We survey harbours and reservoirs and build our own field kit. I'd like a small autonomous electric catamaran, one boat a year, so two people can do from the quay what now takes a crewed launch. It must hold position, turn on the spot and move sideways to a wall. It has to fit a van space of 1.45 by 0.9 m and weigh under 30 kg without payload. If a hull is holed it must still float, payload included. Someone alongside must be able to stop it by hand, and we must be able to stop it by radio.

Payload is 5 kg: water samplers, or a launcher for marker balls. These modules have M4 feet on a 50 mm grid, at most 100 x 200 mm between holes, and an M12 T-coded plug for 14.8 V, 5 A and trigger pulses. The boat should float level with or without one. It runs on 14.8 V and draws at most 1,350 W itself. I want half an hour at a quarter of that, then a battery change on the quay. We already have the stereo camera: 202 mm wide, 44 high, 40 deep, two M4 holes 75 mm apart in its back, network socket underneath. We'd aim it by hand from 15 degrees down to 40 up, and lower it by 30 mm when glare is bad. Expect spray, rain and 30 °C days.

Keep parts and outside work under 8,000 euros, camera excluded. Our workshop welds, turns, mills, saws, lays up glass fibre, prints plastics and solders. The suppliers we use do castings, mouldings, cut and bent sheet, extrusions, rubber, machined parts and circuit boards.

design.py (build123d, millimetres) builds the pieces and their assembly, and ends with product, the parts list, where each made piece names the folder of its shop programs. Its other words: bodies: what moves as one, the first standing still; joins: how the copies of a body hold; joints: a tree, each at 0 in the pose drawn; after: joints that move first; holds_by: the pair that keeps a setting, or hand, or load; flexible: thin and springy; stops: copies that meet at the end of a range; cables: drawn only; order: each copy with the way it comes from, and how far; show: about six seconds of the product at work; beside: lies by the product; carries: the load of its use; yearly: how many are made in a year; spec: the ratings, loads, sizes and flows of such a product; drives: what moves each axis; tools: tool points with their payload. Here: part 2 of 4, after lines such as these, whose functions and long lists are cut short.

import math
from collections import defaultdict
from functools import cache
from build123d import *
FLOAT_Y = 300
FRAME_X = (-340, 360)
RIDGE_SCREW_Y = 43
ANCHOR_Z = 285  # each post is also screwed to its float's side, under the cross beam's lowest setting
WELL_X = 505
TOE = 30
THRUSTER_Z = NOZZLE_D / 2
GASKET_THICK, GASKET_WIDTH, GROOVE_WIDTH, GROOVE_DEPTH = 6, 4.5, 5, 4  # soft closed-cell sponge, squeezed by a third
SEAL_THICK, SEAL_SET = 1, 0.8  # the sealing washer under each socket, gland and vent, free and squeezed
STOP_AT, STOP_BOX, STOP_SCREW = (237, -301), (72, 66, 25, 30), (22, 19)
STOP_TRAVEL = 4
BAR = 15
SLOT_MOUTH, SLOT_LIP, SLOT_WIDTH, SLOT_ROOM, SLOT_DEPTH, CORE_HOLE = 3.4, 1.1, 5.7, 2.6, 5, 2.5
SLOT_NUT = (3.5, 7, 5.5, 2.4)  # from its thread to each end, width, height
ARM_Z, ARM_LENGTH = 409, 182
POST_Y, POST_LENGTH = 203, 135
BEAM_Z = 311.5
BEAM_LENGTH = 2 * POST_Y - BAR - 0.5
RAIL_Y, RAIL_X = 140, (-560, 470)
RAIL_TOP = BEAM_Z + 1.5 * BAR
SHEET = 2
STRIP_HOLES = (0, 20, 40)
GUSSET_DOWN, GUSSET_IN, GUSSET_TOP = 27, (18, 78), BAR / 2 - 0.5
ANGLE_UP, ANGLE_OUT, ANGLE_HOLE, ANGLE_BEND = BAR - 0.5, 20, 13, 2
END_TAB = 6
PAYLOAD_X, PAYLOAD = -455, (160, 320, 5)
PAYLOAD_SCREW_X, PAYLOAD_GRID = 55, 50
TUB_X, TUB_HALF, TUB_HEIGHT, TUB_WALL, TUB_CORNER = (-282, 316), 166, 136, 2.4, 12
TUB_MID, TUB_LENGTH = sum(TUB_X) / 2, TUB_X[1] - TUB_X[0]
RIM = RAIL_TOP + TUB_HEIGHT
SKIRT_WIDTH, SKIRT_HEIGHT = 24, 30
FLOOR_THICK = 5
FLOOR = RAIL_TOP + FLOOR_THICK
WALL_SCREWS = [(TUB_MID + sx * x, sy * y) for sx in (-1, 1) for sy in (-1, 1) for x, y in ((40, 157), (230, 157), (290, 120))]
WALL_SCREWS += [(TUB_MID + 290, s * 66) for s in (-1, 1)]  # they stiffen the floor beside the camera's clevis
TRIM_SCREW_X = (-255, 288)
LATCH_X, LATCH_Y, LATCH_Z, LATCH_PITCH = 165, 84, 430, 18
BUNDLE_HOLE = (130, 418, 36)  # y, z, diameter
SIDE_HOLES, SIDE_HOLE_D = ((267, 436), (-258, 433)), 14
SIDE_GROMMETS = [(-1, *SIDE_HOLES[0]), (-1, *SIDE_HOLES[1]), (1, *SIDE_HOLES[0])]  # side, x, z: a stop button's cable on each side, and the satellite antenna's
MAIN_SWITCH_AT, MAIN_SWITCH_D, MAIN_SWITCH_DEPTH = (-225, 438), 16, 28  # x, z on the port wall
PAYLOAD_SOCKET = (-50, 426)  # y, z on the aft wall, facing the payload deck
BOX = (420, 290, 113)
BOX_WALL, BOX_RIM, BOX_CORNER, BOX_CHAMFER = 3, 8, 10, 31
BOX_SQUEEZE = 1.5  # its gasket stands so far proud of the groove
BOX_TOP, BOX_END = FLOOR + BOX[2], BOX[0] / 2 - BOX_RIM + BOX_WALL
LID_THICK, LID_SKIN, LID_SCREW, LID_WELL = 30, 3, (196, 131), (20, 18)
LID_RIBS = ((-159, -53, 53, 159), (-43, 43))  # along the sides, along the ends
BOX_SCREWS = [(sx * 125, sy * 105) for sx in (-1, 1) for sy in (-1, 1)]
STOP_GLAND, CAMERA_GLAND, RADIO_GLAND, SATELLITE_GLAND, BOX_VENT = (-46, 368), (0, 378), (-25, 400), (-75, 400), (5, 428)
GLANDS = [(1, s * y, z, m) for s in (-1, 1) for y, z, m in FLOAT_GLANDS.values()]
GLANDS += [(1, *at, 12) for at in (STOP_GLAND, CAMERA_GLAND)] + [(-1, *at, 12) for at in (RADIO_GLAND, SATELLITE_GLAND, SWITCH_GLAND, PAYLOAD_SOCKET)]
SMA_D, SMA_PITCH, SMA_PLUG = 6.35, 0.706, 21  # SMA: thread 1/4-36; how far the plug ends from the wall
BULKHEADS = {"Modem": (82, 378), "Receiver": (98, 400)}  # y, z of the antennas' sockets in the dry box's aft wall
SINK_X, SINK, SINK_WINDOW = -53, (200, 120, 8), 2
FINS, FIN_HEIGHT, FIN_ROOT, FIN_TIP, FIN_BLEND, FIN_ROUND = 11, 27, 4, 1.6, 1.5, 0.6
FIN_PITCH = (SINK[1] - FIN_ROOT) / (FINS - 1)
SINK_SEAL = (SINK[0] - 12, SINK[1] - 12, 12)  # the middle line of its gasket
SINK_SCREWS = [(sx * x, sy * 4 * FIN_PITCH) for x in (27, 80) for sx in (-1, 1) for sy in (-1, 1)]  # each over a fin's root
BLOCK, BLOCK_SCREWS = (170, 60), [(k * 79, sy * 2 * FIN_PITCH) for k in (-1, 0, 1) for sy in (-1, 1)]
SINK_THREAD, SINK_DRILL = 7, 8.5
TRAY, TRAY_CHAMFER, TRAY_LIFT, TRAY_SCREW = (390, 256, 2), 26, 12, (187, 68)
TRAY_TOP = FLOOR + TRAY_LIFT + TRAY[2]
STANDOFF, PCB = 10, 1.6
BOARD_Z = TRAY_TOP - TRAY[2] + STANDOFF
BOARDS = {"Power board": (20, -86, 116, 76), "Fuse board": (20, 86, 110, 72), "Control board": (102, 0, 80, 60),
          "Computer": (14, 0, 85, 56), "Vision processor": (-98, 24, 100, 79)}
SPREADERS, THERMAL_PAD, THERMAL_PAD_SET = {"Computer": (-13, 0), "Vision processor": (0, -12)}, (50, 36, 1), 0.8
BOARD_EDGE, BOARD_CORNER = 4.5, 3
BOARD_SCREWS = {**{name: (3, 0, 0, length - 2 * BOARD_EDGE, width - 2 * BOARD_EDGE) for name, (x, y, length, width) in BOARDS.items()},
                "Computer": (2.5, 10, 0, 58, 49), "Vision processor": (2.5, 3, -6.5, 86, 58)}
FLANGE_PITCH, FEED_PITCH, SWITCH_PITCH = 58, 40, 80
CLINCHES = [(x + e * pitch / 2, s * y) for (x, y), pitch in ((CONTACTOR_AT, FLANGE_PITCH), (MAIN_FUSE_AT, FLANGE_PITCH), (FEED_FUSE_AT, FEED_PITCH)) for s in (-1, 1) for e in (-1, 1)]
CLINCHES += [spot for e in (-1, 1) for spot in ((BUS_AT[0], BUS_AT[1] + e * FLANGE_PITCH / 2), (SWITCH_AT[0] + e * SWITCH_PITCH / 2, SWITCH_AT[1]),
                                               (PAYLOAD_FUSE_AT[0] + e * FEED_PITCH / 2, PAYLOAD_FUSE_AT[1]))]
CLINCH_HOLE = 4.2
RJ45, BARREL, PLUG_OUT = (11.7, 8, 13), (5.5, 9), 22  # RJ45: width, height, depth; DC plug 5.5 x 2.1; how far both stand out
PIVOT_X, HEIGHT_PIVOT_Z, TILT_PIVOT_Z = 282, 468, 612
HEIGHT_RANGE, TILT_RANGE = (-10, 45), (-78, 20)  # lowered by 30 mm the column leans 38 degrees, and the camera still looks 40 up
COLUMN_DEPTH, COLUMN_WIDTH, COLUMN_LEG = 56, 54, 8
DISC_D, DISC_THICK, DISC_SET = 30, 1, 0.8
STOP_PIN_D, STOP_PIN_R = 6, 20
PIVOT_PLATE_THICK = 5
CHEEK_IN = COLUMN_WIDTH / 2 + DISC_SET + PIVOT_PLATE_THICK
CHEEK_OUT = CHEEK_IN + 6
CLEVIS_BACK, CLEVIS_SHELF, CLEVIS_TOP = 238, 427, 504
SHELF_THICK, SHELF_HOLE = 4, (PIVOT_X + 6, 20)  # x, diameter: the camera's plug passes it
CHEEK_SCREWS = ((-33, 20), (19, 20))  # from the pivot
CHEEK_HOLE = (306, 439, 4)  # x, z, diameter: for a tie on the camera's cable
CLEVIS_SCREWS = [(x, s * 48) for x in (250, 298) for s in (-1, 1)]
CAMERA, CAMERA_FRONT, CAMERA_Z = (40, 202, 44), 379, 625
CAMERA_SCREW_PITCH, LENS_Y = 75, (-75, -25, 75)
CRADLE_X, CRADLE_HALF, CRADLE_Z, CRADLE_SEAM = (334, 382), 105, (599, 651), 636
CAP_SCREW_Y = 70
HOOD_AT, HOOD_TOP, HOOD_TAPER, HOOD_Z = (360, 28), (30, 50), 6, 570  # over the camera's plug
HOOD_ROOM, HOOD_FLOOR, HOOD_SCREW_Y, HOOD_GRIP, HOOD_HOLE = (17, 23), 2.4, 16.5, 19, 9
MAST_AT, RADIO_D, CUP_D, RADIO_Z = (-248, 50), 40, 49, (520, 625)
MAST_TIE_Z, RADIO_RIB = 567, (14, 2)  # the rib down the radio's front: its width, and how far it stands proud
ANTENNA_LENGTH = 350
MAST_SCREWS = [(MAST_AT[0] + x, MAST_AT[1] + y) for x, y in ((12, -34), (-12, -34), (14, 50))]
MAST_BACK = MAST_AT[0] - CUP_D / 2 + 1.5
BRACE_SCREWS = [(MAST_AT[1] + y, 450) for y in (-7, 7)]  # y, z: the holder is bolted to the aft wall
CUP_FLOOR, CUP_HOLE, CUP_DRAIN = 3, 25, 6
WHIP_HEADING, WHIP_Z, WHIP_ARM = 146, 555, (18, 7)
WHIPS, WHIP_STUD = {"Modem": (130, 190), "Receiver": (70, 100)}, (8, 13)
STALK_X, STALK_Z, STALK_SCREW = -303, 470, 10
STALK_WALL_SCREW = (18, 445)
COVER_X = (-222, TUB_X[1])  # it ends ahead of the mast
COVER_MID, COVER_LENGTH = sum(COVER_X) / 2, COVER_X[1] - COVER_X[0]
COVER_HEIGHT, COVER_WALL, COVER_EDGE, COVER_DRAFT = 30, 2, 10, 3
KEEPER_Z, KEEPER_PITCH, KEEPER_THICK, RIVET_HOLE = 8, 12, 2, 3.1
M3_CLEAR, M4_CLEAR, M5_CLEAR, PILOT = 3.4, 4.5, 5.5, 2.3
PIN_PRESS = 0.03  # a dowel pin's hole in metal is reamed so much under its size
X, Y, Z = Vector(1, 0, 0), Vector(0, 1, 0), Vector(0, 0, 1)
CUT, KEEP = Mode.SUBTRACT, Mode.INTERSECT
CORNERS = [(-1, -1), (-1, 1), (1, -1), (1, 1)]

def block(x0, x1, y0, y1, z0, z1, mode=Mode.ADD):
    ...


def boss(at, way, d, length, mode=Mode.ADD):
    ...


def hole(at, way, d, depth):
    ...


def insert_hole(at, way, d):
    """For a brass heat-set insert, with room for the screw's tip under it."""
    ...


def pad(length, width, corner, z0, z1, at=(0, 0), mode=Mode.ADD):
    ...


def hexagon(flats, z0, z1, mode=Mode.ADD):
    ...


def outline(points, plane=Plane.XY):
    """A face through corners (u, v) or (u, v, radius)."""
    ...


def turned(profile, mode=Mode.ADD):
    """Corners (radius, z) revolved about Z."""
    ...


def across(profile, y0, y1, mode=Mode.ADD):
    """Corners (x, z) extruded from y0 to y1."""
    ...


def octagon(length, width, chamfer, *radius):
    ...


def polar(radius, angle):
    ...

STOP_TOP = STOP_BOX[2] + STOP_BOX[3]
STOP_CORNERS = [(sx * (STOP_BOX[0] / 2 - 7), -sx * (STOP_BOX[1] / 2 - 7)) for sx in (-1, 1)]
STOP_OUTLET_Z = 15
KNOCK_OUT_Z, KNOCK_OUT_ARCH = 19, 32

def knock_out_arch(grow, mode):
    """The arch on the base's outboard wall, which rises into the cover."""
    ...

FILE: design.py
def make_stop_base():
    length, width, high, cover = STOP_BOX
    with BuildPart() as base:
        extrude(outline(octagon(length, width, 5, 2)), amount=high, dir=Z)
        pad(length - 6, width - 6, 4, 3, high, mode=CUT)
        for u, v in STOP_CORNERS:
            boss((u, v, 0), Z, 10, high)
            hole((u, v, high), -Z, 3, 10)
        for s in (-1, 1):
            hole((s * STOP_SCREW[0], s * STOP_SCREW[1], 0), Z, M3_CLEAR, 3)
        knock_out_arch(0, Mode.ADD)
        for d, depth in ((22, 1.5), (16, 2.5)):
            hole((0, -width / 2 - 1, KNOCK_OUT_Z), Y, d, depth)
        hole((0, width / 2, STOP_OUTLET_Z), -Y, 12.4, 3)
    return base.part


def make_stop_cover():
    length, width, high, cover = STOP_BOX
    with BuildPart() as lid:
        extrude(outline(octagon(length, width, 5, 2), Plane.XY.offset(high)), amount=cover, dir=Z)
        fillet(lid.edges().group_by(Axis.Z)[-1], 1.5)
        pad(length - 6, width - 6, 4, high, STOP_TOP - 3, mode=CUT)
        for u, v in STOP_CORNERS:
            boss((u, v, high), Z, 10, cover)
            hole((u, v, high), Z, M3_CLEAR, cover)
            hole((u, v, high + 6), Z, 6.5, cover)
        knock_out_arch(0.1, CUT)
        hole((0, 0, high), Z, 22.3, cover)  # the standard 22 mm panel hole
    return lid.part


def make_stop_switch():
    with BuildPart() as switch:
        turned([(0, -38), (11, -38), (11, 0), (14, 0), (14, 3), (12.5, 4), (12.5, 22), (7, 22), (7, 2), (0, 2)])
        with Locations((0, 0, 12)), PolarLocations(12.5, 6):
            Box(1.6, 1.2, 13, mode=CUT)
    return switch.part


def make_stop_mushroom():
    with BuildPart() as head:
        turned([(0, 2 + STOP_TRAVEL), (6.9, 2 + STOP_TRAVEL), (6.9, 28), (12.8, 28), (12.8, 19), (15, 19), (15, 29), (20, 29, 1), (20, 36, 3), (8, 38.5, 20), (0, 38.5)])
        with Locations((0, 0, 30.5)), PolarLocations(20, 30):  # the fluted rim, by which it is twisted free
            Box(1.2, 1.6, 4, mode=CUT)
    return head.part


# ================================================================ frame
def profile_corners():
    face, lip = BAR / 2, BAR / 2 - SLOT_LIP
    slot = [(face, SLOT_MOUTH / 2), (lip, SLOT_MOUTH / 2), (lip, SLOT_WIDTH / 2), (lip - SLOT_ROOM, SLOT_WIDTH / 2), (lip - SLOT_ROOM, SLOT_MOUTH / 2), (face - SLOT_DEPTH, SLOT_MOUTH / 2)]
    side = [(u, -v) for u, v in slot] + slot[::-1] + [(face, face - 0.5), (face - 0.5, face)]
    half = side + [(-v, u) for u, v in side]
    return half + [(-u, -v) for u, v in half]


CORE_THREAD = 14
ANCHOR_HOLE = ANCHOR_Z - (ARM_Z - BAR / 2 - POST_LENGTH)


def profile(length, tapped):
    """Along Z from 0; tapped names the ends (0, 1) whose core hole takes an M3 screw."""
    extrude(outline(profile_corners()), amount=length, dir=Z)
    hole((0, 0, 0), Z, CORE_HOLE, length)
    for end in tapped:
        hole((0, 0, end * length), Z * (1 - 2 * end), 3, CORE_THREAD)


def make_arm():
    with BuildPart() as arm:
        profile(ARM_LENGTH, [1])
        hole((0, -BAR / 2, BAR / 2), Y, M3_CLEAR, BAR)
    return arm.part


def make_post():
    with BuildPart() as post:
        profile(POST_LENGTH, [0, 1])
        hole((0, -BAR / 2, ANCHOR_HOLE), Y, M3_CLEAR, BAR)
    return post.part


def make_cross_beam():
    with BuildPart() as beam:
        profile(BEAM_LENGTH, [])
    return beam.part


def make_rail():
    with BuildPart() as rail:
        profile(RAIL_X[1] - RAIL_X[0], [0, 1])
    return rail.part


def flat_piece(corners, holes, thick=SHEET):
    extrude(outline(corners), amount=thick, dir=Z)
    for u, v in holes:
        hole((u, v, 0), Z, M3_CLEAR, thick)


def make_corner_strip():
    h, end = BAR / 2, STRIP_HOLES[-1] + BAR / 2
    with BuildPart() as strip:
        flat_piece([(-h, -h, 1.5), (end, -h, 1.5), (end, h, 1.5), (-h, h, 1.5)], [(u, 0) for u in STRIP_HOLES])
    return strip.part


GUSSET_HOLES = [(0, 0), (0, -GUSSET_DOWN), *((u, 0) for u in GUSSET_IN)]


def make_gusset():
    """A pair slides on each post to set the frame's height; its leg points down, and stops on the post's end plate"""
    h, end, foot = BAR / 2, GUSSET_IN[1] + BAR / 2, -GUSSET_DOWN - BAR / 2
    with BuildPart() as gusset:
        flat_piece([(-h, foot, 1.5), (h, foot, 1.5), (h, -h, 20), (end, -h, 1.5), (end, GUSSET_TOP, 1.5), (-h, GUSSET_TOP, 1.5)], GUSSET_HOLES)
    return gusset.part


def make_end_plate():
    """Keeps the nuts in their slots; its tab is a stop."""
    h = BAR / 2
    with BuildPart() as plate:
        flat_piece([(-h, -h, 1.5), (h + END_TAB, -h, 1.5), (h + END_TAB, h, 1.5), (-h, h, 1.5)], [(0, 0)])
    return plate.part


def make_end_cap():
    h = BAR / 2
    with BuildPart() as cap:
        flat_piece([(-h, -h, 1.5), (h, -h, 1.5), (h, h, 1.5), (-h, h, 1.5)], [(0, 0)])
    return cap.part


def make_rail_angle():
    """It ends below the rail's top, so that tub and payload deck slide over it"""
    with BuildPart() as angle:
        across([(0, 0, ANGLE_BEND + SHEET), (ANGLE_OUT, 0), (ANGLE_OUT, SHEET), (SHEET, SHEET, ANGLE_BEND), (SHEET, ANGLE_UP), (0, ANGLE_UP)], -BAR / 2, BAR / 2)
        hole((ANGLE_HOLE, 0, 0), Z, M3_CLEAR, SHEET)
        hole((0, 0, BAR / 2), X, M3_CLEAR, SHEET)
    return angle.part


def payload_holes():
    """Four screws to the rails, and a grid for the water and ball modules."""
    return ([(sx * PAYLOAD_SCREW_X, sy * RAIL_Y) for sx, sy in CORNERS],
            [(i * PAYLOAD_GRID, j * PAYLOAD_GRID) for i in (-1, 0, 1) for j in range(-2, 3)])


def make_payload_deck():
    screws, grid = payload_holes()
    with BuildPart() as deck:
        pad(PAYLOAD[0], PAYLOAD[1], 8, 0, PAYLOAD[2])
        for spots, d in ((screws, M3_CLEAR), (grid, M4_CLEAR)):
            for u, v in spots:
                hole((u, v, 0), Z, d, PAYLOAD[2])
    return deck.part


# ================================================================ tub
def latch_seats():
    """Each latch's place on the outside of the wall, and the way that it faces."""
    return ([(Vector(TUB_MID + e * LATCH_X, s * TUB_HALF, LATCH_Z), s * Y) for e, s in CORNERS]
            + [(Vector(TUB_X[1], s * LATCH_Y, LATCH_Z), X) for s in (-1, 1)])


def tub_quarter(end, side):
    """end is 1 forward and -1 aft; side is -1 to starboard."""
    x_end, wall, rib = TUB_X[end > 0], TUB_WALL, 11
    length, width, middle = TUB_LENGTH, 2 * TUB_HALF, (TUB_MID, 0)
    mine = lambda x, y: (x - TUB_MID) * end > 0 and y * side > 0
    with BuildPart() as quarter:
        pad(length, width, TUB_CORNER, RAIL_TOP, RIM, middle)
        with BuildSketch(Plane.YZ.offset(TUB_X[0])):  # the rounded skirt along the side
            with Locations((side * (TUB_HALF - TUB_CORNER), RAIL_TOP)):
                Ellipse(SKIRT_WIDTH + TUB_CORNER, SKIRT_HEIGHT + 2)
        extrude(amount=length)
        hollow = [(side * (TUB_HALF + u), RAIL_TOP + v) for u, v in ((0, 0), (SKIRT_WIDTH - 2, 0), (SKIRT_WIDTH - 4, 9), (0, SKIRT_HEIGHT - 2))]
        extrude(outline(hollow, Plane.YZ.offset(TUB_X[0] + TUB_CORNER)), amount=length - 2 * TUB_CORNER - 6, dir=X, mode=CUT)
        pad(COVER_LENGTH - 2 * COVER_WALL - 0.6, width - 2 * COVER_WALL - 0.6, TUB_CORNER - 2.3, RIM - 1, RIM + 2, (COVER_MID, 0))  # lip inside the cover
        block(COVER_X[0], COVER_X[0] + TUB_CORNER + 2, -TUB_HALF, TUB_HALF, RIM, RIM + 2, CUT)
        for z, inset in ((RAIL_TOP, wall), (RIM - 8, wall), (RIM - 4, wall + 2), (RIM + 2, wall + 2)):
            with BuildSketch(Plane.XY.offset(z)):
                with Locations(middle):
                    RectangleRounded(length - 2 * inset, width - 2 * inset, TUB_CORNER - inset)
        loft(ruled=True, mode=CUT)
        block(TUB_MID, TUB_MID + end * 3, side * (TUB_HALF - 1), side * (TUB_HALF - rib - 2), FLOOR, RIM - 4)  # glue flanges
        block(x_end - end, x_end - end * (rib + 2), 0, side * 3, FLOOR, RIM - 4 if end < 0 else CLEVIS_SHELF - 6)
        for x in (TUB_MID + end * u for u in (100, 205)):  # ribs
            block(x - 1, x + 1, side * (TUB_HALF - 1), side * (TUB_HALF - rib), FLOOR, RIM - 4)
        for x, y in WALL_SCREWS:
            if mine(x, y):
                pad(15, 15, 3, FLOOR, FLOOR + 10, (x, y))
                insert_hole((x, y, FLOOR), Z, 3)
        for at, way in latch_seats():
            if mine(at.X, at.Y):
                for s in (-1, 1):
                    spot = at + way.cross(Z) * (s * LATCH_PITCH / 2) - Z * 2
                    boss(spot - way, -way, 8, 10)
                    hole(spot, -way, PILOT, 11)
        if end > 0:
            block(x_end - 20, x_end + 1, 0, side * (CHEEK_OUT + 0.3), CLEVIS_SHELF - 4.3, RIM + 3, CUT)
            hole((x_end, side * BUNDLE_HOLE[0], BUNDLE_HOLE[1]), -X, BUNDLE_HOLE[2], 4)
        else:
            hole((x_end, side * STALK_WALL_SCREW[0], STALK_WALL_SCREW[1]), X, M3_CLEAR, 4)
        if end < 0 < side:  # the pad behind the mast's holder
            (y0, z), (y1, _) = BRACE_SCREWS
            across([(x_end + 1, z - 18), (MAST_BACK, z - 7), (MAST_BACK, z + 7), (x_end + 1, z + 7)], y0 - 6, y1 + 6)
            for y in (y0, y1):
                hole((x_end, y, z), X, M3_CLEAR, 12)
            hole((MAIN_SWITCH_AT[0], TUB_HALF, MAIN_SWITCH_AT[1]), -Y, MAIN_SWITCH_D + 0.4, 4)
        if end < 0 and side < 0:
            hole((x_end, *PAYLOAD_SOCKET), X, 12.4, 4)
        for s, x, z in SIDE_GROMMETS:
            if s == side and mine(x, side):
                hole((x, side * TUB_HALF, z), -side * Y, SIDE_HOLE_D, 4)
        block(TUB_MID, x_end + end, 0, side * 200, RAIL_TOP, RIM + 3, KEEP)
    return quarter.part


def make_starboard_fore_quarter():
    return tub_quarter(1, -1)


def make_port_fore_quarter():
    return tub_quarter(1, 1)


def make_starboard_aft_quarter():
    return tub_quarter(-1, -1)


def make_port_aft_quarter():
    return tub_quarter(-1, 1)


FLOOR_SIZE = (TUB_LENGTH - 2 * TUB_WALL - 0.6, 2 * TUB_HALF - 2 * TUB_WALL - 0.6, TUB_CORNER - TUB_WALL)
TRIM_SCREWS = [(x, s * RAIL_Y) for x in TRIM_SCREW_X for s in (-1, 1)]
FLOOR_SCREWS = WALL_SCREWS + BOX_SCREWS + CLEVIS_SCREWS + MAST_SCREWS + TRIM_SCREWS
DRAINS, DRAIN_D = [(x, s * 122) for x in (-235, 240) for s in (-1, 1)], 8


def make_tub_floor():
    with BuildPart() as floor:
        pad(*FLOOR_SIZE, 0, FLOOR_THICK, (TUB_MID, 0))
        pad(SINK[0] + 2 * SINK_WINDOW, SINK[1] + 2 * SINK_WINDOW, 4, 0, FLOOR_THICK, (SINK_X, 0), CUT)
        for spots, d in ((FLOOR_SCREWS, M3_CLEAR), (DRAINS, DRAIN_D)):
            for u, v in spots:
                hole((u, v, 0), Z, d, FLOOR_THICK)
    return floor.part


def keeper_seats():
    """In the cover's own frame, on its leaning skirt."""
    lean = math.radians(COVER_DRAFT)
    seats = []
    for at, way in latch_seats():
        spot = Vector(at.X - COVER_MID, at.Y, KEEPER_Z) - way * (KEEPER_Z * math.tan(lean))
        seats.append((spot, way * math.cos(lean) + Z * math.sin(lean)))
    return seats


def cover_body(inset, below=0.0):
    """The cover's outside, or with inset the room in it."""
    lean = math.tan(math.radians(COVER_DRAFT))
    with BuildPart() as body:
        with BuildSketch(Plane.XY.offset(-below)):
            shrink = inset - below * lean
            RectangleRounded(COVER_LENGTH - 2 * shrink, 2 * TUB_HALF - 2 * shrink, TUB_CORNER + 1 - shrink)
        extrude(amount=COVER_HEIGHT - inset + below, taper=COVER_DRAFT)
        fillet(body.edges().group_by(Axis.Z)[-1], COVER_EDGE - inset)
    return body.part


# for the camera's clevis: x from, x to, width, corner
COVER_NOTCH = (CLEVIS_BACK - 2 - COVER_MID, COVER_LENGTH / 2 + 10, 90, 6)


def make_spray_cover():
    with BuildPart() as cover:
        add(cover_body(0))
        add(cover_body(COVER_WALL), mode=CUT)
        x0, x1, width, corner = COVER_NOTCH
        pad(x1 - x0, width, corner, -1, COVER_HEIGHT + 1, ((x0 + x1) / 2, 0), CUT)
        for at, way in keeper_seats():
            for s in (-1, 1):
                hole(at + way + way.cross(Z).normalized() * (s * KEEPER_PITCH / 2), -way, RIVET_HOLE, 5)
    return cover.part


# ================================================================ the bought dry box, and the way out for its heat
OPENING = (BOX[0] - 2 * BOX_RIM, BOX[1] - 2 * BOX_RIM, BOX_CHAMFER)
LID_CORNER = 6


def box_seal(wide):
    with BuildSketch() as band:
        for grow, mode in ((4 + wide / 2, Mode.ADD), (4 - wide / 2, CUT)):
            add(outline(octagon(OPENING[0] + 2 * grow, OPENING[1] + 2 * grow, OPENING[2] + grow * (2 - math.sqrt(2)), LID_CORNER + grow)), mode=mode)
    return band.sketch


def make_dry_box():
    """The base of a moulded enclosure; its seller cuts the window and the holes for glands, vent, sockets and screws."""
    length, width, high = BOX
    with BuildPart() as box:
        pad(2 * BOX_END, OPENING[1] + 2 * BOX_WALL, BOX_CORNER - 2, 0, high)
        pad(length, width, BOX_CORNER, high - BOX_RIM, high)
        extrude(outline(octagon(*OPENING, LID_CORNER), Plane.XY.offset(BOX_WALL)), amount=high, dir=Z, mode=CUT)
        extrude(Pos(0, 0, high) * box_seal(GROOVE_WIDTH), amount=GROOVE_DEPTH, dir=-Z, mode=CUT)
        for sx, sy in CORNERS:
            hole((sx * LID_SCREW[0], sy * LID_SCREW[1], high), -Z, 4, 10)
            hole((sx * (LID_SCREW[0] - 1), sy * (LID_SCREW[1] - 1), 0), Z, 14, high - 14)
            boss((sx * TRAY_SCREW[0], sy * TRAY_SCREW[1], 1), Z, 11, TRAY_LIFT - 1)
            hole((sx * TRAY_SCREW[0], sy * TRAY_SCREW[1], TRAY_LIFT), -Z, 3, 7)
        for x, y in BOX_SCREWS:
            boss((x, y, 1), Z, 11, 9)
            hole((x, y, 0), Z, 3, 7)
        for end, y, z, thread in (*GLANDS, (-1, *BOX_VENT, 12), *((-1, *at, SMA_D) for at in BULKHEADS.values())):
            hole((end * BOX_END, y, z - FLOOR), -end * X, thread + 0.4, BOX_WALL)
        pad(BLOCK[0] + 2 * SINK_WINDOW, BLOCK[1] + 2 * SINK_WINDOW, 4, 0, BOX_WALL, (SINK_X, 0), CUT)
        for u, v in SINK_SCREWS:
            hole((SINK_X + u, v, 0), Z, M3_CLEAR, BOX_WALL)
    return box.part


def make_box_gasket():
    with BuildPart() as gasket:
        extrude(box_seal(GASKET_WIDTH), amount=GROOVE_DEPTH + BOX_SQUEEZE, dir=Z)
    return gasket.part


def make_clear_lid():
    """A thin shell with a sealing rim, ribs inside its skirt, and a well at each corner."""
    length, width, rim = BOX[0] - 2 * LID_SKIN, BOX[1] - 2 * LID_SKIN, BOX_RIM - LID_SKIN
    with BuildPart() as lid:
        pad(BOX[0], BOX[1], BOX_CORNER, 0, LID_THICK)
        fillet(lid.edges().group_by(Axis.Z)[-1], 3)
        pad(length, width, BOX_CORNER - LID_SKIN, LID_SKIN, LID_THICK - LID_SKIN, mode=CUT)
        extrude(outline(octagon(*OPENING, LID_CORNER)), amount=LID_SKIN, dir=Z, mode=CUT)
        for s in (-1, 1):
            for x in LID_RIBS[0]:
                block(x - 1, x + 1, s * (width / 2 - rim), s * width / 2, LID_SKIN, LID_THICK - LID_SKIN)
            for y in LID_RIBS[1]:
                block(s * (length / 2 - rim), s * length / 2, y - 1, y + 1, LID_SKIN, LID_THICK - LID_SKIN)
        for sx, sy in CORNERS:
            x, y = sx * LID_SCREW[0], sy * LID_SCREW[1]
            boss((x, y, LID_SKIN), Z, LID_WELL[0] + 4, LID_THICK - 2 * LID_SKIN)
            hole((x, y, 0), Z, M4_CLEAR, LID_THICK)
            hole((x, y, LID_THICK), -Z, *LID_WELL)
    return lid.part


def make_lid_screw():
    r, top = LID_WELL[0] / 2 - 0.5, LID_WELL[1] + 0.5
    with BuildPart() as screw:
        turned([(0, -20), (2, -20), (2, 0), (7.5, 0), (7.5, top - 4), (r, top - 4), (r, top, 1), (r - 2, top), (r - 2, top - 1), (0, top - 1)])
        block(-6, 6, -1, 1, top - 3.5, top, CUT)
    return screw.part


def sink_seal(wide):
    length, width, corner = SINK_SEAL
    with BuildSketch() as band:
        RectangleRounded(length + wide, width + wide, corner + wide / 2)
        RectangleRounded(length - wide, width - wide, corner - wide / 2, mode=CUT)
    return band.sketch


def sink_corners():
    """The comb's section, its back on top; the two outer fins are upright outside."""
    half, root, tip = SINK[1] / 2, -SINK[2], -SINK[2] - FIN_HEIGHT
    middles = [(k - (FINS - 1) / 2) * FIN_PITCH for k in range(1, FINS - 1)]
    foot, top = (root, FIN_BLEND), (tip, FIN_ROUND)
    inner = [corner for y in middles for corner in ((y - FIN_ROOT / 2, *foot), (y - FIN_TIP / 2, *top), (y + FIN_TIP / 2, *top), (y + FIN_ROOT / 2, *foot))]
    outer = [(half - FIN_ROOT, *foot), (half - (FIN_ROOT + FIN_TIP) / 2, *top), (half, *top), (half, 0, FIN_ROUND)]
    return [(-y, *rest) for y, *rest in outer[::-1]] + inner + outer


def make_heat_sink():
    """Its back shuts the window in the dry box's floor; all its holes are blind, and lie inside the gasket"""
    with BuildPart() as sink:
        extrude(outline(sink_corners(), Plane.YZ), amount=SINK[0] / 2, both=True)
        extrude(sink_seal(GROOVE_WIDTH), amount=GROOVE_DEPTH, dir=-Z, mode=CUT)
        for u, v in SINK_SCREWS + BLOCK_SCREWS:
            hole((u, v, 0), -Z, 3, SINK_THREAD)
            hole((u, v, 0), -Z, 2.5, SINK_DRILL)
    return sink.part


def make_sink_gasket():
    with BuildPart() as gasket:
        extrude(sink_seal(GASKET_WIDTH), amount=GASKET_THICK)
    return gasket.part


def make_heat_block():
    """Clamped, with thermal paste, between the tray and the heat sink, right under both processors"""
    with BuildPart() as bar:
        block(-BLOCK[0] / 2, BLOCK[0] / 2, -BLOCK[1] / 2, BLOCK[1] / 2, 0, TRAY_LIFT)
        for u, v in BLOCK_SCREWS:
            hole((u, v, 0), Z, M3_CLEAR, TRAY_LIFT)
    return bar.part


# ================================================================ electronics
def board_holes(name, placed=False):
    (x, y), (u, v, length, width) = BOARDS[name][:2], BOARD_SCREWS[name][1:]
    return [(placed * x + u + sx * length / 2, placed * y + v + sy * width / 2) for sx, sy in CORNERS]


TRAY_SCREWS = [(sx * TRAY_SCREW[0], sy * TRAY_SCREW[1]) for sx, sy in CORNERS]
TRAY_BLOCK_SCREWS = [(SINK_X + u, v) for u, v in BLOCK_SCREWS]


def make_tray():
    """Processors, converter, contactors and Ethernet switch lie on it, and it passes their heat to the heat block."""
    with BuildPart() as tray:
        flat_piece(octagon(*TRAY[:2], TRAY_CHAMFER, 5), TRAY_SCREWS + TRAY_BLOCK_SCREWS, TRAY[2])
        for u, v in CLINCHES + [spot for name in BOARDS for spot in board_holes(name, True)]:
            hole((u, v, 0), Z, CLINCH_HOLE, TRAY[2])
    return tray.part


def mouth(at, way):
    """A socket's mouth: Z points out of it, Y up."""
    return Plane(at, x_dir=Z.cross(way), z_dir=way)


COMPUTER_JACK, VISION_JACK, VISION_SUPPLY = mouth((-42, 18, 7.5), -X), mouth((-26, 39, 7.5), Y), mouth((28, 39, 8), Y)
SWITCH_JACKS, SWITCH_SUPPLY = [mouth((13.5 * k, 33, 12), Y) for k in range(-2, 3)], mouth((SWITCH_PITCH / 2 - 5, -20, 14), X)


def network_socket(plane):
    """RJ45, with the lip that holds the plug's latch."""
    width, high, deep = RJ45
    for wide, y0, y1, z1 in ((width + 0.1, -high / 2 - 0.05, high / 2 + 0.05, 0), (3.6, 0, 6.2, 0), (3.6, 0, 7.2, -1.5)):
        extrude(outline([(-wide / 2, y0), (wide / 2, y0), (wide / 2, y1), (-wide / 2, y1)], plane.offset(-deep)), amount=deep + z1, dir=plane.z_dir, mode=CUT)


def make_network_plug():
    width, high, deep = RJ45
    with BuildPart() as plug:
        block(-width / 2, width / 2, -high / 2, high / 2, -deep, 12)
        turned([(0, 12), (3.9, 12), (3.3, PLUG_OUT), (0, PLUG_OUT)])
        extrude(outline([(3.5, -deep), (5.2, -deep), (6, 2 - deep), (6, -4.5), (6.6, -2), (6.6, -1.55), (6, -1.55), (6, 5), (5.2, 5), (5.2, 2 - deep), (3.5, 2 - deep)], Plane.YZ),
                amount=1.6, both=True)
        hole((0, 0, PLUG_OUT), -Z, 5.2, 8)
    return plug.part


def make_supply_plug():
    r, deep = BARREL[0] / 2, BARREL[1]
    with BuildPart() as plug:
        turned([(0, -deep), (r, -deep), (r, 0), (5, 0), (5, 14), (3, PLUG_OUT), (0, PLUG_OUT)])
        hole((0, 0, PLUG_OUT), -Z, 3.2, 8)
    return plug.part


def bare_board(name):
    pad(*BOARDS[name][2:], BOARD_CORNER, 0, PCB)
    for u, v in board_holes(name):
        hole((u, v, 0), Z, BOARD_SCREWS[name][0] + 0.2, PCB)


def make_board(name):
    with BuildPart() as board:
        bare_board(name)
    return board.part


def spreader(name):
    """The chip's module under a carrier board, and the plate that takes its heat down to the thermal pad."""
    length, width, thick = THERMAL_PAD
    pad(length + 6, width + 2, 2, -3, 0, SPREADERS[name])
    pad(length, width, 2, TRAY_TOP + THERMAL_PAD_SET - BOARD_Z, -3, SPREADERS[name])


def make_thermal_pad(length, width, thick):
    with BuildPart() as sheet:
        pad(length, width, 2, 0, thick)
    return sheet.part


def make_computer():
    with BuildPart() as computer:
        bare_board("Computer")
        for y in (-18, 0, 18):  # USB and Ethernet sockets
            block(-42, -24, y - 7.5, y + 7.5, PCB, 16)
        network_socket(COMPUTER_JACK)
        block(-15, 35, 22, 27, PCB, 10)
        block(-8, 20, -12, 10, PCB, 4)
        spreader("Computer")
    return computer.part


def make_vision_processor():
    with BuildPart() as processor:
        bare_board("Vision processor")
        for x in (-26, -8, 10, 28):
            block(x - 7.5, x + 7.5, 22, 39, PCB, 16)
        network_socket(VISION_JACK)
        hole(VISION_SUPPLY.origin, -VISION_SUPPLY.z_dir, *BARREL)
        block(-42, 18, -20, 2, PCB, 5)  # its drive
        spreader("Vision processor")
    return processor.part


def flange(pitch, width):
    pad(pitch + 10, width, 3, 0, 3)
    for s in (-1, 1):
        hole((s * pitch / 2, 0, 0), Z, M3_CLEAR, 3)


def terminal(x, y, z):
    boss((x, y, z), Z, 10, 4)
    boss((x, y, z), Z, 5, 9)


CONTACTOR_HIGH, FUSE_HIGH, FEED_HIGH, BUS_HIGH, SWITCH_HIGH = 44, 18, 14, 12, 26


def make_contactor():
    with BuildPart() as contactor:
        flange(FLANGE_PITCH, 20)
        pad(42, 36, 5, 0, CONTACTOR_HIGH)
        for s in (-1, 1):
            terminal(s * 11, 0, CONTACTOR_HIGH)
    return contactor.part


def make_main_fuse():
    with BuildPart() as holder:
        flange(FLANGE_PITCH, 20)
        pad(46, 20, 3, 0, FUSE_HIGH)
        block(-8, 8, -6, 6, FUSE_HIGH, FUSE_HIGH + 6)
        for s in (-1, 1):
            terminal(s * 15, 0, FUSE_HIGH)
    return holder.part


def make_feed_fuse():
    with BuildPart() as holder:
        flange(FEED_PITCH, 14)
        pad(30, 14, 2, 0, FEED_HIGH)
        block(-2, 2, -5.5, 5.5, FEED_HIGH, FEED_HIGH + 8)
        for s in (-1, 1):
            terminal(s * 9, 0, FEED_HIGH)
    return holder.part


def make_bus_bar():
    with BuildPart() as bar:
        flange(FLANGE_PITCH, 18)
        pad(48, 18, 2, 0, BUS_HIGH)
        for x in (-18, -6, 6, 18):
            terminal(x, 0, BUS_HIGH)
    return bar.part


def make_ethernet_switch():
    with BuildPart() as switch:
        flange(SWITCH_PITCH, 30)
        pad(SWITCH_PITCH - 10, 66, 2, 0, SWITCH_HIGH)
        for plane in SWITCH_JACKS:
            network_socket(plane)
        hole(SWITCH_SUPPLY.origin, -SWITCH_SUPPLY.z_dir, *BARREL)
    return switch.part


def make_module(length, width, high):
    with BuildPart() as module:
        pad(length, width, 3, 0, high)
        chamfer(module.edges().group_by(Axis.Z)[-1], 1.5)
    return module.part


# ================================================================ camera mount
def arc_slot(centre_z, angles, y0, y1):
    """The way of a stop pin about a pivot on the column's centre line; angles from +X toward +Z."""
    with BuildSketch(Plane.XZ.offset(-y0)) as slot:
        with Locations((0, centre_z)):
            SlotArc(Edge.make_circle(STOP_PIN_R, Plane.XY, angles[0] + 0.6, angles[1] - 0.6), STOP_PIN_D + 0.5)
    extrude(slot.sketch, amount=y1 - y0, dir=Y, mode=CUT)


COLUMN_LENGTH = TILT_PIVOT_Z - HEIGHT_PIVOT_Z
HEIGHT_PIN, TILT_PIN = 200, 170  # where the stop pins stand, in degrees from +X toward +Z

def make_clevis():
    front, shelf = TUB_X[1], CLEVIS_SHELF
    inside = front - TUB_WALL - 0.4
    with BuildPart() as clevis:
        across([(CLEVIS_BACK, FLOOR), (inside, FLOOR), (inside, shelf - SHELF_THICK), (front, shelf - SHELF_THICK), (front, CLEVIS_TOP, 18), (CLEVIS_BACK, CLEVIS_TOP)], -CHEEK_OUT, CHEEK_OUT)
        extrude(outline([(-55, FLOOR), (55, FLOOR), (55, FLOOR + 10), (CHEEK_OUT, FLOOR + 22), (-CHEEK_OUT, FLOOR + 22), (-55, FLOOR + 10)], Plane.YZ.offset(CLEVIS_BACK)),
                amount=inside - CLEVIS_BACK - 4, dir=X)
        block(CLEVIS_BACK + 4, front, -CHEEK_IN, CHEEK_IN, shelf, CLEVIS_TOP, CUT)
        block(CLEVIS_BACK + 4, front, 4 - CHEEK_OUT, CHEEK_OUT - 4, FLOOR, shelf - SHELF_THICK, CUT)
        for u, v in CHEEK_SCREWS:
            hole((PIVOT_X + u, -50, HEIGHT_PIVOT_Z + v), Y, M4_CLEAR, 100)
        hole((CHEEK_HOLE[0], -50, CHEEK_HOLE[1]), Y, CHEEK_HOLE[2], 100)
        for x, y in CLEVIS_SCREWS:
            insert_hole((x, y, FLOOR), Z, 3)
        hole((SHELF_HOLE[0], 0, shelf), -Z, SHELF_HOLE[1], SHELF_THICK)
        hole((CLEVIS_BACK, 0, 378), X, 20, 4)
    return clevis.part


PIVOT_PLATE = [(-39, -24, 3), (14, -24, 3), (25, -8, 3), (25, 26, 3), (-39, 26, 3)]


def make_pivot_plate():
    """Drawn as seen from starboard, the pivot at its origin"""
    with BuildPart() as plate:
        extrude(outline(PIVOT_PLATE), amount=PIVOT_PLATE_THICK, dir=Z)
        for spot, d in (((0, 0), 5), (polar(STOP_PIN_R, HEIGHT_PIN), STOP_PIN_D - PIN_PRESS), *((spot, 4) for spot in CHEEK_SCREWS)):
            hole((*spot, 0), Z, d, PIVOT_PLATE_THICK)
    return plate.part


def make_column():
    """A channel that is open aft and forked at both ends; its lower pivot is the origin."""
    r, half = COLUMN_DEPTH / 2, COLUMN_WIDTH / 2
    gap, fork, neck = half - COLUMN_LEG, 16, COLUMN_LENGTH - 36
    with BuildPart() as column:
        with BuildSketch(Plane.XZ):
            with Locations((0, COLUMN_LENGTH / 2)):
                SlotCenterToCenter(COLUMN_LENGTH, COLUMN_DEPTH, rotation=90)
        extrude(amount=half, both=True)
        block(-r, r, -gap, gap, -r, fork, CUT)
        block(-r, r, -gap, gap, neck, COLUMN_LENGTH + r, CUT)
        for z0, z1 in ((fork + 14, 59), (65, neck - 12)):
            block(-r, r - 6, 2 - gap, gap - 2, z0, z1, CUT)
        for s in (-1, 1):  # the sunk panel on each side
            block(-r + 5, r - 5, s * half, s * (half - 4), 34, neck + 2, CUT)
        for z in (0, COLUMN_LENGTH):
            hole((0, -half, z), Y, 5.3, COLUMN_WIDTH)
        for y in (-half, half - 5):  # blind, so that the pins are captive
            arc_slot(0, [HEIGHT_PIN + a for a in HEIGHT_RANGE], y, y + 5)
        arc_slot(COLUMN_LENGTH, [TILT_PIN - a for a in TILT_RANGE[::-1]], 2.5 - half, half)  # blind to starboard
    return column.part


def make_friction_disc():
    with BuildPart() as disc:
        boss((0, 0, 0), Z, DISC_D, DISC_THICK)
        hole((0, 0, 0), Z, M5_CLEAR, DISC_THICK)
    return disc.part


TONGUE = COLUMN_WIDTH / 2 - COLUMN_LEG - DISC_SET
CAMERA_BACK = CAMERA_FRONT - CAMERA[0]
CAMERA_BOTTOM = CAMERA_Z - CAMERA[2] / 2
CAMERA_PLUG = (HOOD_AT[0], HOOD_AT[1] - 4)
CAMERA_JACK = Plane((CAMERA_PLUG[0] - CAMERA_FRONT, CAMERA_PLUG[1], -CAMERA[2] / 2), x_dir=-X, z_dir=-Z)  # RJ45, its latch to port
HOOD_SCREWS = [(HOOD_AT[0], HOOD_AT[1] + s * HOOD_SCREW_Y) for s in (-1, 1)]


def camera_surround(z0, z1):
    with BuildSketch(Plane.YZ.offset(CRADLE_X[0])) as outside:
        with Locations((0, sum(CRADLE_Z) / 2)):
            RectangleRounded(2 * CRADLE_HALF, CRADLE_Z[1] - CRADLE_Z[0], 5)
    body = extrude(outside.sketch, amount=CRADLE_X[1] - CRADLE_X[0])
    fillet(body.edges().group_by(Axis.X)[0], 2.5)
    with BuildSketch(Plane.YZ.offset(CAMERA_BACK)) as nest:
        with Locations((0, CAMERA_Z)):
            RectangleRounded(CAMERA[1] + 0.6, CAMERA[2] + 0.6, 2)
    extrude(nest.sketch, amount=50, mode=CUT)
    for s in (-1, 1):
        boss((CRADLE_X[0], s * CAP_SCREW_Y, CRADLE_SEAM - 14), Z, 9, 22)
    block(CRADLE_X[0] - 10, CRADLE_X[1], -110, 110, z0, z1, KEEP)


def make_camera_cradle():
    low = CRADLE_Z[0]
    with BuildPart() as cradle:
        camera_surround(low, CRADLE_SEAM)
        with BuildSketch(Plane.XZ):
            with Locations((PIVOT_X, TILT_PIVOT_Z)):
                Circle(STOP_PIN_R + 7)
            add(outline([(PIVOT_X, low + 3), (CAMERA_BACK - 1, low + 3), (CAMERA_BACK - 1, CRADLE_SEAM - 2), (PIVOT_X, CRADLE_SEAM - 2)]))
        extrude(amount=TONGUE, both=True)
        pad(HOOD_TOP[0] + 0.6, HOOD_TOP[1] + 0.6, 1.3, low, CAMERA_BOTTOM, HOOD_AT, CUT)  # the plug's hood passes this window
        hole((PIVOT_X, -TONGUE, TILT_PIVOT_Z), Y, 5.3, 2 * TONGUE)
        u, v = polar(STOP_PIN_R, TILT_PIN)
        hole((PIVOT_X + u, TONGUE, TILT_PIVOT_Z + v), -Y, STOP_PIN_D + 0.3, 2 * TONGUE)
        for s in (-1, 1):
            hole((CRADLE_X[0], s * CAMERA_SCREW_PITCH / 2, CAMERA_Z), X, M4_CLEAR, 6)
            hole((CRADLE_X[0], s * CAP_SCREW_Y, CRADLE_SEAM), -Z, PILOT, 11)
    return cradle.part


def hood_openings(z0, z1):
    pad(*HOOD_ROOM, 2, z0, z1, HOOD_AT, CUT)
    for x, y in HOOD_SCREWS:
        hole((x, y, z0), Z, M3_CLEAR, z1 - z0)


def make_plug_hood():
    """It is threaded on the cable before the plug is crimped, and is screwed to the camera once the plug is in."""
    top = CAMERA_BOTTOM - SEAL_SET
    with BuildPart() as hood:
        with BuildSketch(Plane.XY.offset(top)):
            with Locations(HOOD_AT):
                Rectangle(*HOOD_TOP)
        extrude(amount=HOOD_Z - top, taper=HOOD_TAPER)
        fillet(hood.edges().group_by(Axis.Z)[1], 1)
        hood_openings(HOOD_Z + HOOD_FLOOR, top)
        for x, y in HOOD_SCREWS:
            hole((x, y, HOOD_Z), Z, 6.2, CAMERA_BOTTOM - HOOD_GRIP - HOOD_Z)
        hole((*CAMERA_PLUG, HOOD_Z), Z, HOOD_HOLE, HOOD_FLOOR)
    return hood.part


def make_hood_gasket():
    with BuildPart() as gasket:
        pad(*HOOD_TOP, 1, 0, SEAL_THICK, HOOD_AT)
        hood_openings(0, SEAL_THICK)
    return gasket.part


def make_camera_cap():
    with BuildPart() as cap:
        camera_surround(CRADLE_SEAM, CRADLE_Z[1])
        for s in (-1, 1):
            hole((CRADLE_X[0], s * CAP_SCREW_Y, CRADLE_SEAM), Z, 3.2, 20)
            hole((CRADLE_X[0], s * CAP_SCREW_Y, CRADLE_SEAM + 4), Z, 6.4, 20)
    return cap.part


def camera_window(depth, mode):
    with BuildSketch(Plane.YZ) as window:
        with Locations((0, 4.5)):
            RectangleRounded(CAMERA[1] - 5, 31, 1.5)
    extrude(window.sketch, amount=-depth, mode=mode)


def make_camera():
    """Its face is x = 0; two M4 holes lie in its back, and its socket between two M3 holes in its underside."""
    with BuildPart() as camera:
        block(-CAMERA[0], 0, -CAMERA[1] / 2, CAMERA[1] / 2, -CAMERA[2] / 2, CAMERA[2] / 2)
        fillet(camera.edges().filter_by(Axis.X), 2)
        camera_window(3, CUT)
        for s in (-1, 1):
            hole((-CAMERA[0], s * CAMERA_SCREW_PITCH / 2, 0), X, 4, 7)
        network_socket(CAMERA_JACK)
        for x, y in HOOD_SCREWS:
            hole((x - CAMERA_FRONT, y, -CAMERA[2] / 2), Z, 3, 8)
    return camera.part


def make_camera_glass():
    with BuildPart() as glass:
        camera_window(3, Mode.ADD)
        for y in LENS_Y:
            hole((0, y, 4.5), -X, 17, 2)
            boss((-2, y, 4.5), X, 9, 1.5)
    return glass.part


# ================================================================ masts
def whip_arm():
    """Along X from the mast's axis, its top at z = 0."""
    (width, thick), root, (near, far) = WHIP_ARM, RADIO_D / 2, sorted(reach for reach, length in WHIPS.values())
    with BuildPart() as arm:
        extrude(outline([(root, -width / 2), (far + width / 2, -width / 2, 8), (far + width / 2, width / 2, 8), (root, width / 2)]), amount=thick, dir=-Z)
        across([(root, -thick), (near - 11, -thick), (root, root - near + 11 - thick + 10)], -2.5, 2.5)
        for reach in (near, far):
            hole((reach, 0, 0), -Z, WHIP_STUD[0] + 0.4, thick)
    return arm.part


def make_mast_holder():
    """A cup for the radio on a channel with a buttress; it stands on z = 0 with the mast on its axis."""
    r, seat = CUP_D / 2, RADIO_Z[0] - FLOOR
    with BuildPart() as holder:
        pad(2 * r - 3, 2 * r - 3, 12, 0, seat - 4)
        boss((0, 0, seat - 12), Z, 2 * r, 75)
        extrude(outline([(r - 4, 0), (58, 0), (58, seat - 44), (r - 4, seat - 8)], Plane.YZ.offset(-2)), amount=8, dir=X)
        extrude(outline([(r - 12, seat - 70), (44, seat - 38), (r - 12, seat - 8)], Plane.YZ.offset(5)), amount=r - 7, dir=X)
        pad(2 * r - 3, 100, 5, 0, 9, (0, 8))
        add(Pos(0, 0, WHIP_Z - FLOOR) * Rot(0, 0, WHIP_HEADING) * whip_arm())
        hole((0, 0, seat), Z, RADIO_D + 0.5, 70)
        block(0, r, -14.5, 14.5, seat + 6, seat + 70, CUT)
        block(-r + 5, r, -r + 8, r - 8, 9, RIM - FLOOR - 10, CUT)
        block(-r + 5, r - 6, -r + 8, r - 8, 9, seat - CUP_FLOOR, CUT)
        block(-r, 0, -r + 8, r - 8, RIM - FLOOR + 6, seat - CUP_FLOOR, CUT)  # above the tub it is shut in front and open aft
        hole((0, 0, seat), -Z, CUP_HOLE, CUP_FLOOR)  # the radio's gland, already tight on its cable, passes the cup's floor
        block(-r, r - 6, -CUP_DRAIN / 2, CUP_DRAIN / 2, seat - CUP_FLOOR, seat + 3, CUT)  # the cup drains through its floor and aft
        for y, z in BRACE_SCREWS:
            hole((-r, y - MAST_AT[1], z - FLOOR), X, M3_CLEAR, 5)
        pad(22, 14, 3, 50, 95, (0, -r + 4), CUT)  # the cable's window
        for x, y in MAST_SCREWS:
            insert_hole((x - MAST_AT[0], y - MAST_AT[1], 0), Z, 3)
    return holder.part


def make_mast_radio():
    high = RADIO_Z[1] - RADIO_Z[0]
    with BuildPart() as radio:
        turned([(8, 0), (RADIO_D / 2, 0, 2), (RADIO_D / 2, high - 2, 5), (11, high), (8, high), (8, high + 14), (0, high + 14), (0, 12), (8, 12)])  # type N socket
        (width, proud), groove = RADIO_RIB, MAST_TIE_Z - RADIO_Z[0]
        pad(12, width, 2, 7, high - 12, (RADIO_D / 2 + proud - 6, 0))
        block(RADIO_D / 2, RADIO_D / 2 + proud, -width / 2, width / 2, groove - 2.5, groove + 2.5, CUT)  # for a cable tie
        for s in (-1, 1):  # a flute on each side of the rib
            hole((*polar(RADIO_D / 2 + 3, s * 35), 8), Z, 9, high - 20)
        boss((0, 0, high - 9), X, 12, RADIO_D / 2 + 2)  # the boss and head of its earth screw
        boss((RADIO_D / 2, 0, high - 9), X, 7, 5)
    return radio.part


def make_antenna_plug():
    with BuildPart() as plug:
        turned([(8, 3), (10.5, 3, 1), (10.5, 16, 1), (9, 16), (9, 19), (10, 19), (10, 26), (7, 26), (7, 18), (0, 18), (0, 14), (8, 14)])
    return plug.part


def make_antenna():
    with BuildPart() as antenna:
        turned([(0, 18), (7, 18), (7, 26), (10, 26), (10, ANTENNA_LENGTH, 6), (0, ANTENNA_LENGTH)])
    return antenna.part


def make_whip(name):
    """A half-wave dipole, which needs no ground plane; its lead leaves through the stud."""
    (d, stud), length = WHIP_STUD, WHIPS[name][1]
    with BuildPart() as whip:
        turned([(0, -stud), (d / 2, -stud), (d / 2, 0), (7, 0), (7, 8), (5, 12), (3.5, length, 2.5), (0, length)])
    return whip.part


def make_stalk_foot():
    wall = TUB_X[0] - STALK_X
    with BuildPart() as foot:
        across([(-17, 0), (-17, -9), (wall - 4, -9, 3), (wall - 4, -34), (wall, -34), (wall, 0)], -25, 25)
        for s in (-1, 1):
            hole((wall - 5, s * STALK_WALL_SCREW[0], STALK_WALL_SCREW[1] - STALK_Z), X, M3_CLEAR, 6)
        for sx, sy in CORNERS:
            hole((sx * STALK_SCREW, sy * STALK_SCREW, 0), -Z, PILOT, 9)
        across([(-12, -9), (wall - 4, -9), (wall - 4, -32)], -2, 2)
    return foot.part


STALK_LENGTH = 124


def make_stalk():
    with BuildPart() as stalk:
        pad(2 * STALK_SCREW + 8, 2 * STALK_SCREW + 8, 4, 0, 2.5)
        turned([(0, 0), (6, 0), (6, 10), (4.5, 12), (4.5, 22), (3, 23), (3, STALK_LENGTH - 12), (5, STALK_LENGTH - 11), (5, STALK_LENGTH),
                (2.5, STALK_LENGTH), (2.5, STALK_LENGTH + 6), (0, STALK_LENGTH + 6)])
        for sx, sy in CORNERS:
            hole((sx * STALK_SCREW, sy * STALK_SCREW, 0), Z, 3.2, 2.5)
    return stalk.part


def make_satellite_antenna():
    with BuildPart() as puck:
        turned([(0, 8), (2.5, 8), (2.5, 0), (33, 0, 3), (38.5, 6, 3), (35, 13, 5), (12, 17, 40), (0, 17)])
    return puck.part


# ================================================================ standard parts
def make_button_screw(d, length):
    with BuildPart() as screw:
        turned([(0, -length), (d / 2, -length), (d / 2, 0), (0.95 * d, 0), (0.95 * d, 0.2 * d, 0.15 * d), (0.4 * d, 0.55 * d), (0, 0.55 * d)])
        hexagon(0.65 * d, 0.2 * d, d, CUT)
    return screw.part


def make_cap_screw(d, length):
    r = {3: 2.75, 4: 3.5, 5: 4.25}[d]
    with BuildPart() as screw:
        turned([(0, -length), (d / 2, -length), (d / 2, 0), (r, 0), (r, d, 0.3), (0, d)])
        hexagon(0.8 * d, 0.45 * d, d, CUT)
    return screw.part


def make_rivet(d, grip):
    r, head, high = d / 2, 0.87 * d, 0.6 * d
    with BuildPart() as rivet:
        turned([(0, -grip - high), (head, -grip - high, 0.9 * high), (head, -grip), (r, -grip), (r, 0), (head, 0), (head, high, 0.9 * high), (0, high)])
    return rivet.part


def make_tapping_screw(length):
    with BuildPart() as screw:
        turned([(0, -length), (0.3, -length), (1.45, 2.3 - length), (1.45, 0), (2.75, 0), (2.75, 1.4), (1.8, 2.4), (0, 2.4)])
        block(-1.4, 1.4, -0.35, 0.35, 1, 3, CUT)
        block(-0.35, 0.35, -1.4, 1.4, 1, 3, CUT)
    return screw.part


def make_nut(d, flats, high, collar=0.0):
    with BuildPart() as nut:
        hexagon(flats, 0, high)
        if collar:
            boss((0, 0, high), Z, 0.9 * flats, collar)
        hole((0, 0, 0), Z, d, high + collar)
    return nut.part


def make_sleeve(bore, d, z0, z1):
    """Washers, inserts and standoffs; with no bore, pins and studs."""
    with BuildPart() as sleeve:
        turned([(bore / 2, z0), (d / 2, z0), (d / 2, z1), (bore / 2, z1)])
    return sleeve.part


def make_slot_nut():
    """Its sprung ball, drawn pressed in, keeps it where it is pushed, in an upright slot too."""
    short, long, width, high = SLOT_NUT
    ball = SLOT_DEPTH - SLOT_LIP - high
    with BuildPart() as nut:
        block(-long, short, -width / 2, width / 2, 0, high)
        hole((0, 0, 0), Z, 3, high)
        with Locations((2.5 - long, 0, 1.6 - ball)):
            Sphere(1.6)
    return nut.part


def make_clinch_nut():
    with BuildPart() as nut:
        turned([(1.5, -0.9), (CLINCH_HOLE / 2, -0.9), (CLINCH_HOLE / 2, 0), (3.15, 0), (3.15, 1.5), (1.5, 1.5)])
    return nut.part


# ================================================================ where each copy goes, and in what order
PLACES, BODIES, JOINS = defaultdict(list), defaultdict(list), []


def seat(at, way=Z, along=None):
    """A place whose Z is way and whose X is along."""
    return Plane(Vector(at), x_dir=along, z_dir=way).location


def facing(place):
    return Plane(place).z_dir


def digits(vector):
    return [round(v, 4) + 0.0 for v in vector]


def copy_of(piece, place, body):
    PLACES[piece].append(place)
    name = f"{piece}-{len(PLACES[piece])}"
    BODIES[body].append(name)
    return name


def join(names, other, how):
    JOINS.extend([name, other, how] for name in names)


class Steps(list):
    """The steps that build one group; what they put belongs to body."""

    def __init__(self, body):
        super().__init__()
        self.body = body

    def step(self, names, way=None, travel=0, **words):
        self.append({"put": names, **({"from": digits(way), "travel": travel} if way else {}), **words})
        return names

    def put(self, piece, places, way=None, travel=0, body=None, **words):
        places = places if isinstance(places, list) else [places]
        return self.step([copy_of(piece, place, body or self.body) for place in places], way, travel, **words)

    def drive(self, piece, places, travel=25, body=None):
        """Screws, nuts, washers and pins go in along their own axis. Threadlocker sets the pins in metal, and the threads in metal that have no locknut"""
        places = places if isinstance(places, list) else [places]
        return self.put(piece, places, facing(places[0]), travel, body)

    def inserts(self, size, places, host):
        join(self.drive(f"Insert M{size}", places, 10), host, "press")

    def group(self, name, steps, way, travel):
        self.append({"group": name, "steps": steps})
        self.step([f"@{name}"], way, travel)

    def slot_nuts(self, spots, normal, way, end, body=None):
        """Slot nuts under spots on a profile's face, slid in from the end that lies at end along way; the deepest goes first."""
        names = []
        for spot in sorted(spots, key=lambda p: p.dot(way)):
            names += self.put("Slot nut M3", seat(spot - normal * (SLOT_LIP + SLOT_NUT[3]), normal, way), way, round(end - spot.dot(way) + 10, 1), body)
        return names

    def slot_screws(self, spots, normal, body=None):
        return self.drive("Screw M3x6", [seat(spot + normal * SHEET, normal) for spot in spots], 10, body)

    def gland(self, thread, at, way, wall=None, piece=None):
        """A gland or vent on its sealing washer; in a plain hole it has a nut behind the wall."""
        self.drive(f"Gland seal M{thread}", seat(at, way), 5)
        self.drive(piece or f"Gland M{thread}", seat(at + way * SEAL_SET, way), 15)
        if wall:
            self.drive(f"Gland nut M{thread}", seat(at - way * wall, -way), 12)


SIDES = {-1: "starboard", 1: "port"}
STOPS = []


def build_frame():
    frame, h = Steps("carriage"), BAR / 2
    rail_z = RAIL_TOP - h
    for x in FRAME_X:
        frame.put("Cross beam", seat((x, -BEAM_LENGTH / 2, BEAM_Z), Y, X), -Z, 30)
        if x == FRAME_X[0]:
            for s in SIDES:
                frame.put("Rail", seat((RAIL_X[0], s * RAIL_Y, rail_z), X, Y), Z, 30)
        way = X * math.copysign(1, x)
        for s in SIDES:
            corner = Vector(x, s * (RAIL_Y - h), BEAM_Z + h)
            on_beam, on_rail = corner - Y * (s * ANGLE_HOLE), corner + Z * h
            frame.slot_nuts([on_beam], Z, s * Y, BEAM_LENGTH / 2)
            frame.slot_nuts([on_rail], -s * Y, way, abs(RAIL_X[x > 0]))
            frame.put("Rail angle", seat(corner, Z, -s * Y), Z, 30)
            frame.slot_screws([on_beam], Z)
            frame.slot_screws([on_rail], -s * Y)
            faces = {e: Vector(x + e * h, s * POST_Y, BEAM_Z) for e in (-1, 1)}
            for e, face in faces.items():
                on_beam = [face - Y * (s * u) for u in GUSSET_IN]
                frame.slot_nuts(on_beam, e * X, s * Y, BEAM_LENGTH / 2)
                gusset = frame.put("Gusset", seat(face + X * (e * SHEET * (s == e)), -s * X, -s * Y), e * X, 20)[0]
                frame.slot_screws(on_beam, e * X)
            top = ARM_Z - h
            frame.put("Post", Pos(x, s * POST_Y, top - POST_LENGTH), s * Y, 30, "hull")
            for e, face in faces.items():
                on_post = [face, face - Z * GUSSET_DOWN]
                frame.slot_nuts(on_post, e * X, Z, top)
                frame.drive("Washer M3", [seat(spot + X * (e * SHEET), e * X) for spot in on_post], 10)  # these screws set the frame's height
                frame.slot_screws([spot + X * (e * 0.5) for spot in on_post], e * X)
            on_strip = [Vector(x + h, s * POST_Y, ARM_Z - u) for u in STRIP_HOLES]
            frame.slot_nuts(on_strip[1:], X, Z, top, "hull")
            frame.put("Arm", seat((x, s * (POST_Y - h), ARM_Z), s * Y, X), Z, 30, "hull")
            frame.drive("Screw M3x25", seat((x, s * POST_Y, ARM_Z + h)), 30, "hull")
            frame.slot_nuts(on_strip[:1], X, -s * Y, h - POST_Y, "hull")
            strip = frame.put("Corner strip", seat(on_strip[0], X, -Z), X, 20, "hull")[0]
            frame.slot_screws(on_strip, X, "hull")
            frame.slot_nuts([Vector(x, s * FLOAT_Y + e * RIDGE_SCREW_Y, ARM_Z + h) for e in (-1, 1)], Z, s * Y, POST_Y - h + ARM_LENGTH, "hull")
            foot = Vector(x, s * POST_Y, top - POST_LENGTH)
            plate = frame.put("End plate", seat(foot, -Z, X), -Z, 20, "hull")[0]
            frame.drive("Screw M3x12", seat(foot - Z * SHEET, -Z), body="hull")
    for s in SIDES:
        for xs, body, end in (([PAYLOAD_X - PAYLOAD_SCREW_X, PAYLOAD_X + PAYLOAD_SCREW_X], "payload deck", 0), (TRIM_SCREW_X, "tub", 1)):
            way = X * (2 * end - 1)
            nuts = frame.slot_nuts([Vector(x, s * RAIL_Y, RAIL_TOP) for x in xs], Z, way, abs(RAIL_X[end]), body)
            tip = Vector(RAIL_X[end], s * RAIL_Y, rail_z)
            cap = frame.put("End cap" if end else "End plate", seat(tip, way, Z), way, 20)[0]
            frame.drive("Screw M3x12", seat(tip + way * SHEET, way))
    STOPS.extend([{"joint": "frame height", "at": FRAME_RANGE[0], "between": [gusset, plate]}, {"joint": "frame height", "at": FRAME_RANGE[1], "between": [gusset, strip]},
                  {"joint": "tub trim", "at": TUB_RANGE[1], "between": [nuts[-1], cap]}])
    return frame


# The three trims run from stop to stop. With 5 kg aboard she floats level with the tub 100 and the deck 190 forward
# At the frame's lowest setting the side latches still swing clear of the floats, and beams and fins stay above the water
FRAME_RANGE = [ARM_Z - POST_LENGTH + GUSSET_DOWN - BEAM_Z, ARM_Z - STRIP_HOLES[-1] - BAR / 2 - BEAM_Z - GUSSET_TOP]
TUB_RANGE = [PAYLOAD_X + PAYLOAD[0] / 2 - TUB_X[0], RAIL_X[1] - TRIM_SCREW_X[1] - SLOT_NUT[0]]
PAYLOAD_RANGE = [RAIL_X[0] - PAYLOAD_X + PAYLOAD[0] / 2, TUB_RANGE[1] - TUB_RANGE[0]]


def thruster_plane(end, side):
    """The four thrust lines form a diamond: toed in at the bows, out at the sterns."""
    return Plane((end * WELL_X, side * FLOAT_Y, THRUSTER_Z), x_dir=Z, z_dir=(*polar(1, -end * side * TOE), 0))


def propeller_name(end, side):
    return f"{SIDES[side]} {'bow' if end > 0 else 'stern'} propeller"


DRIVES = []
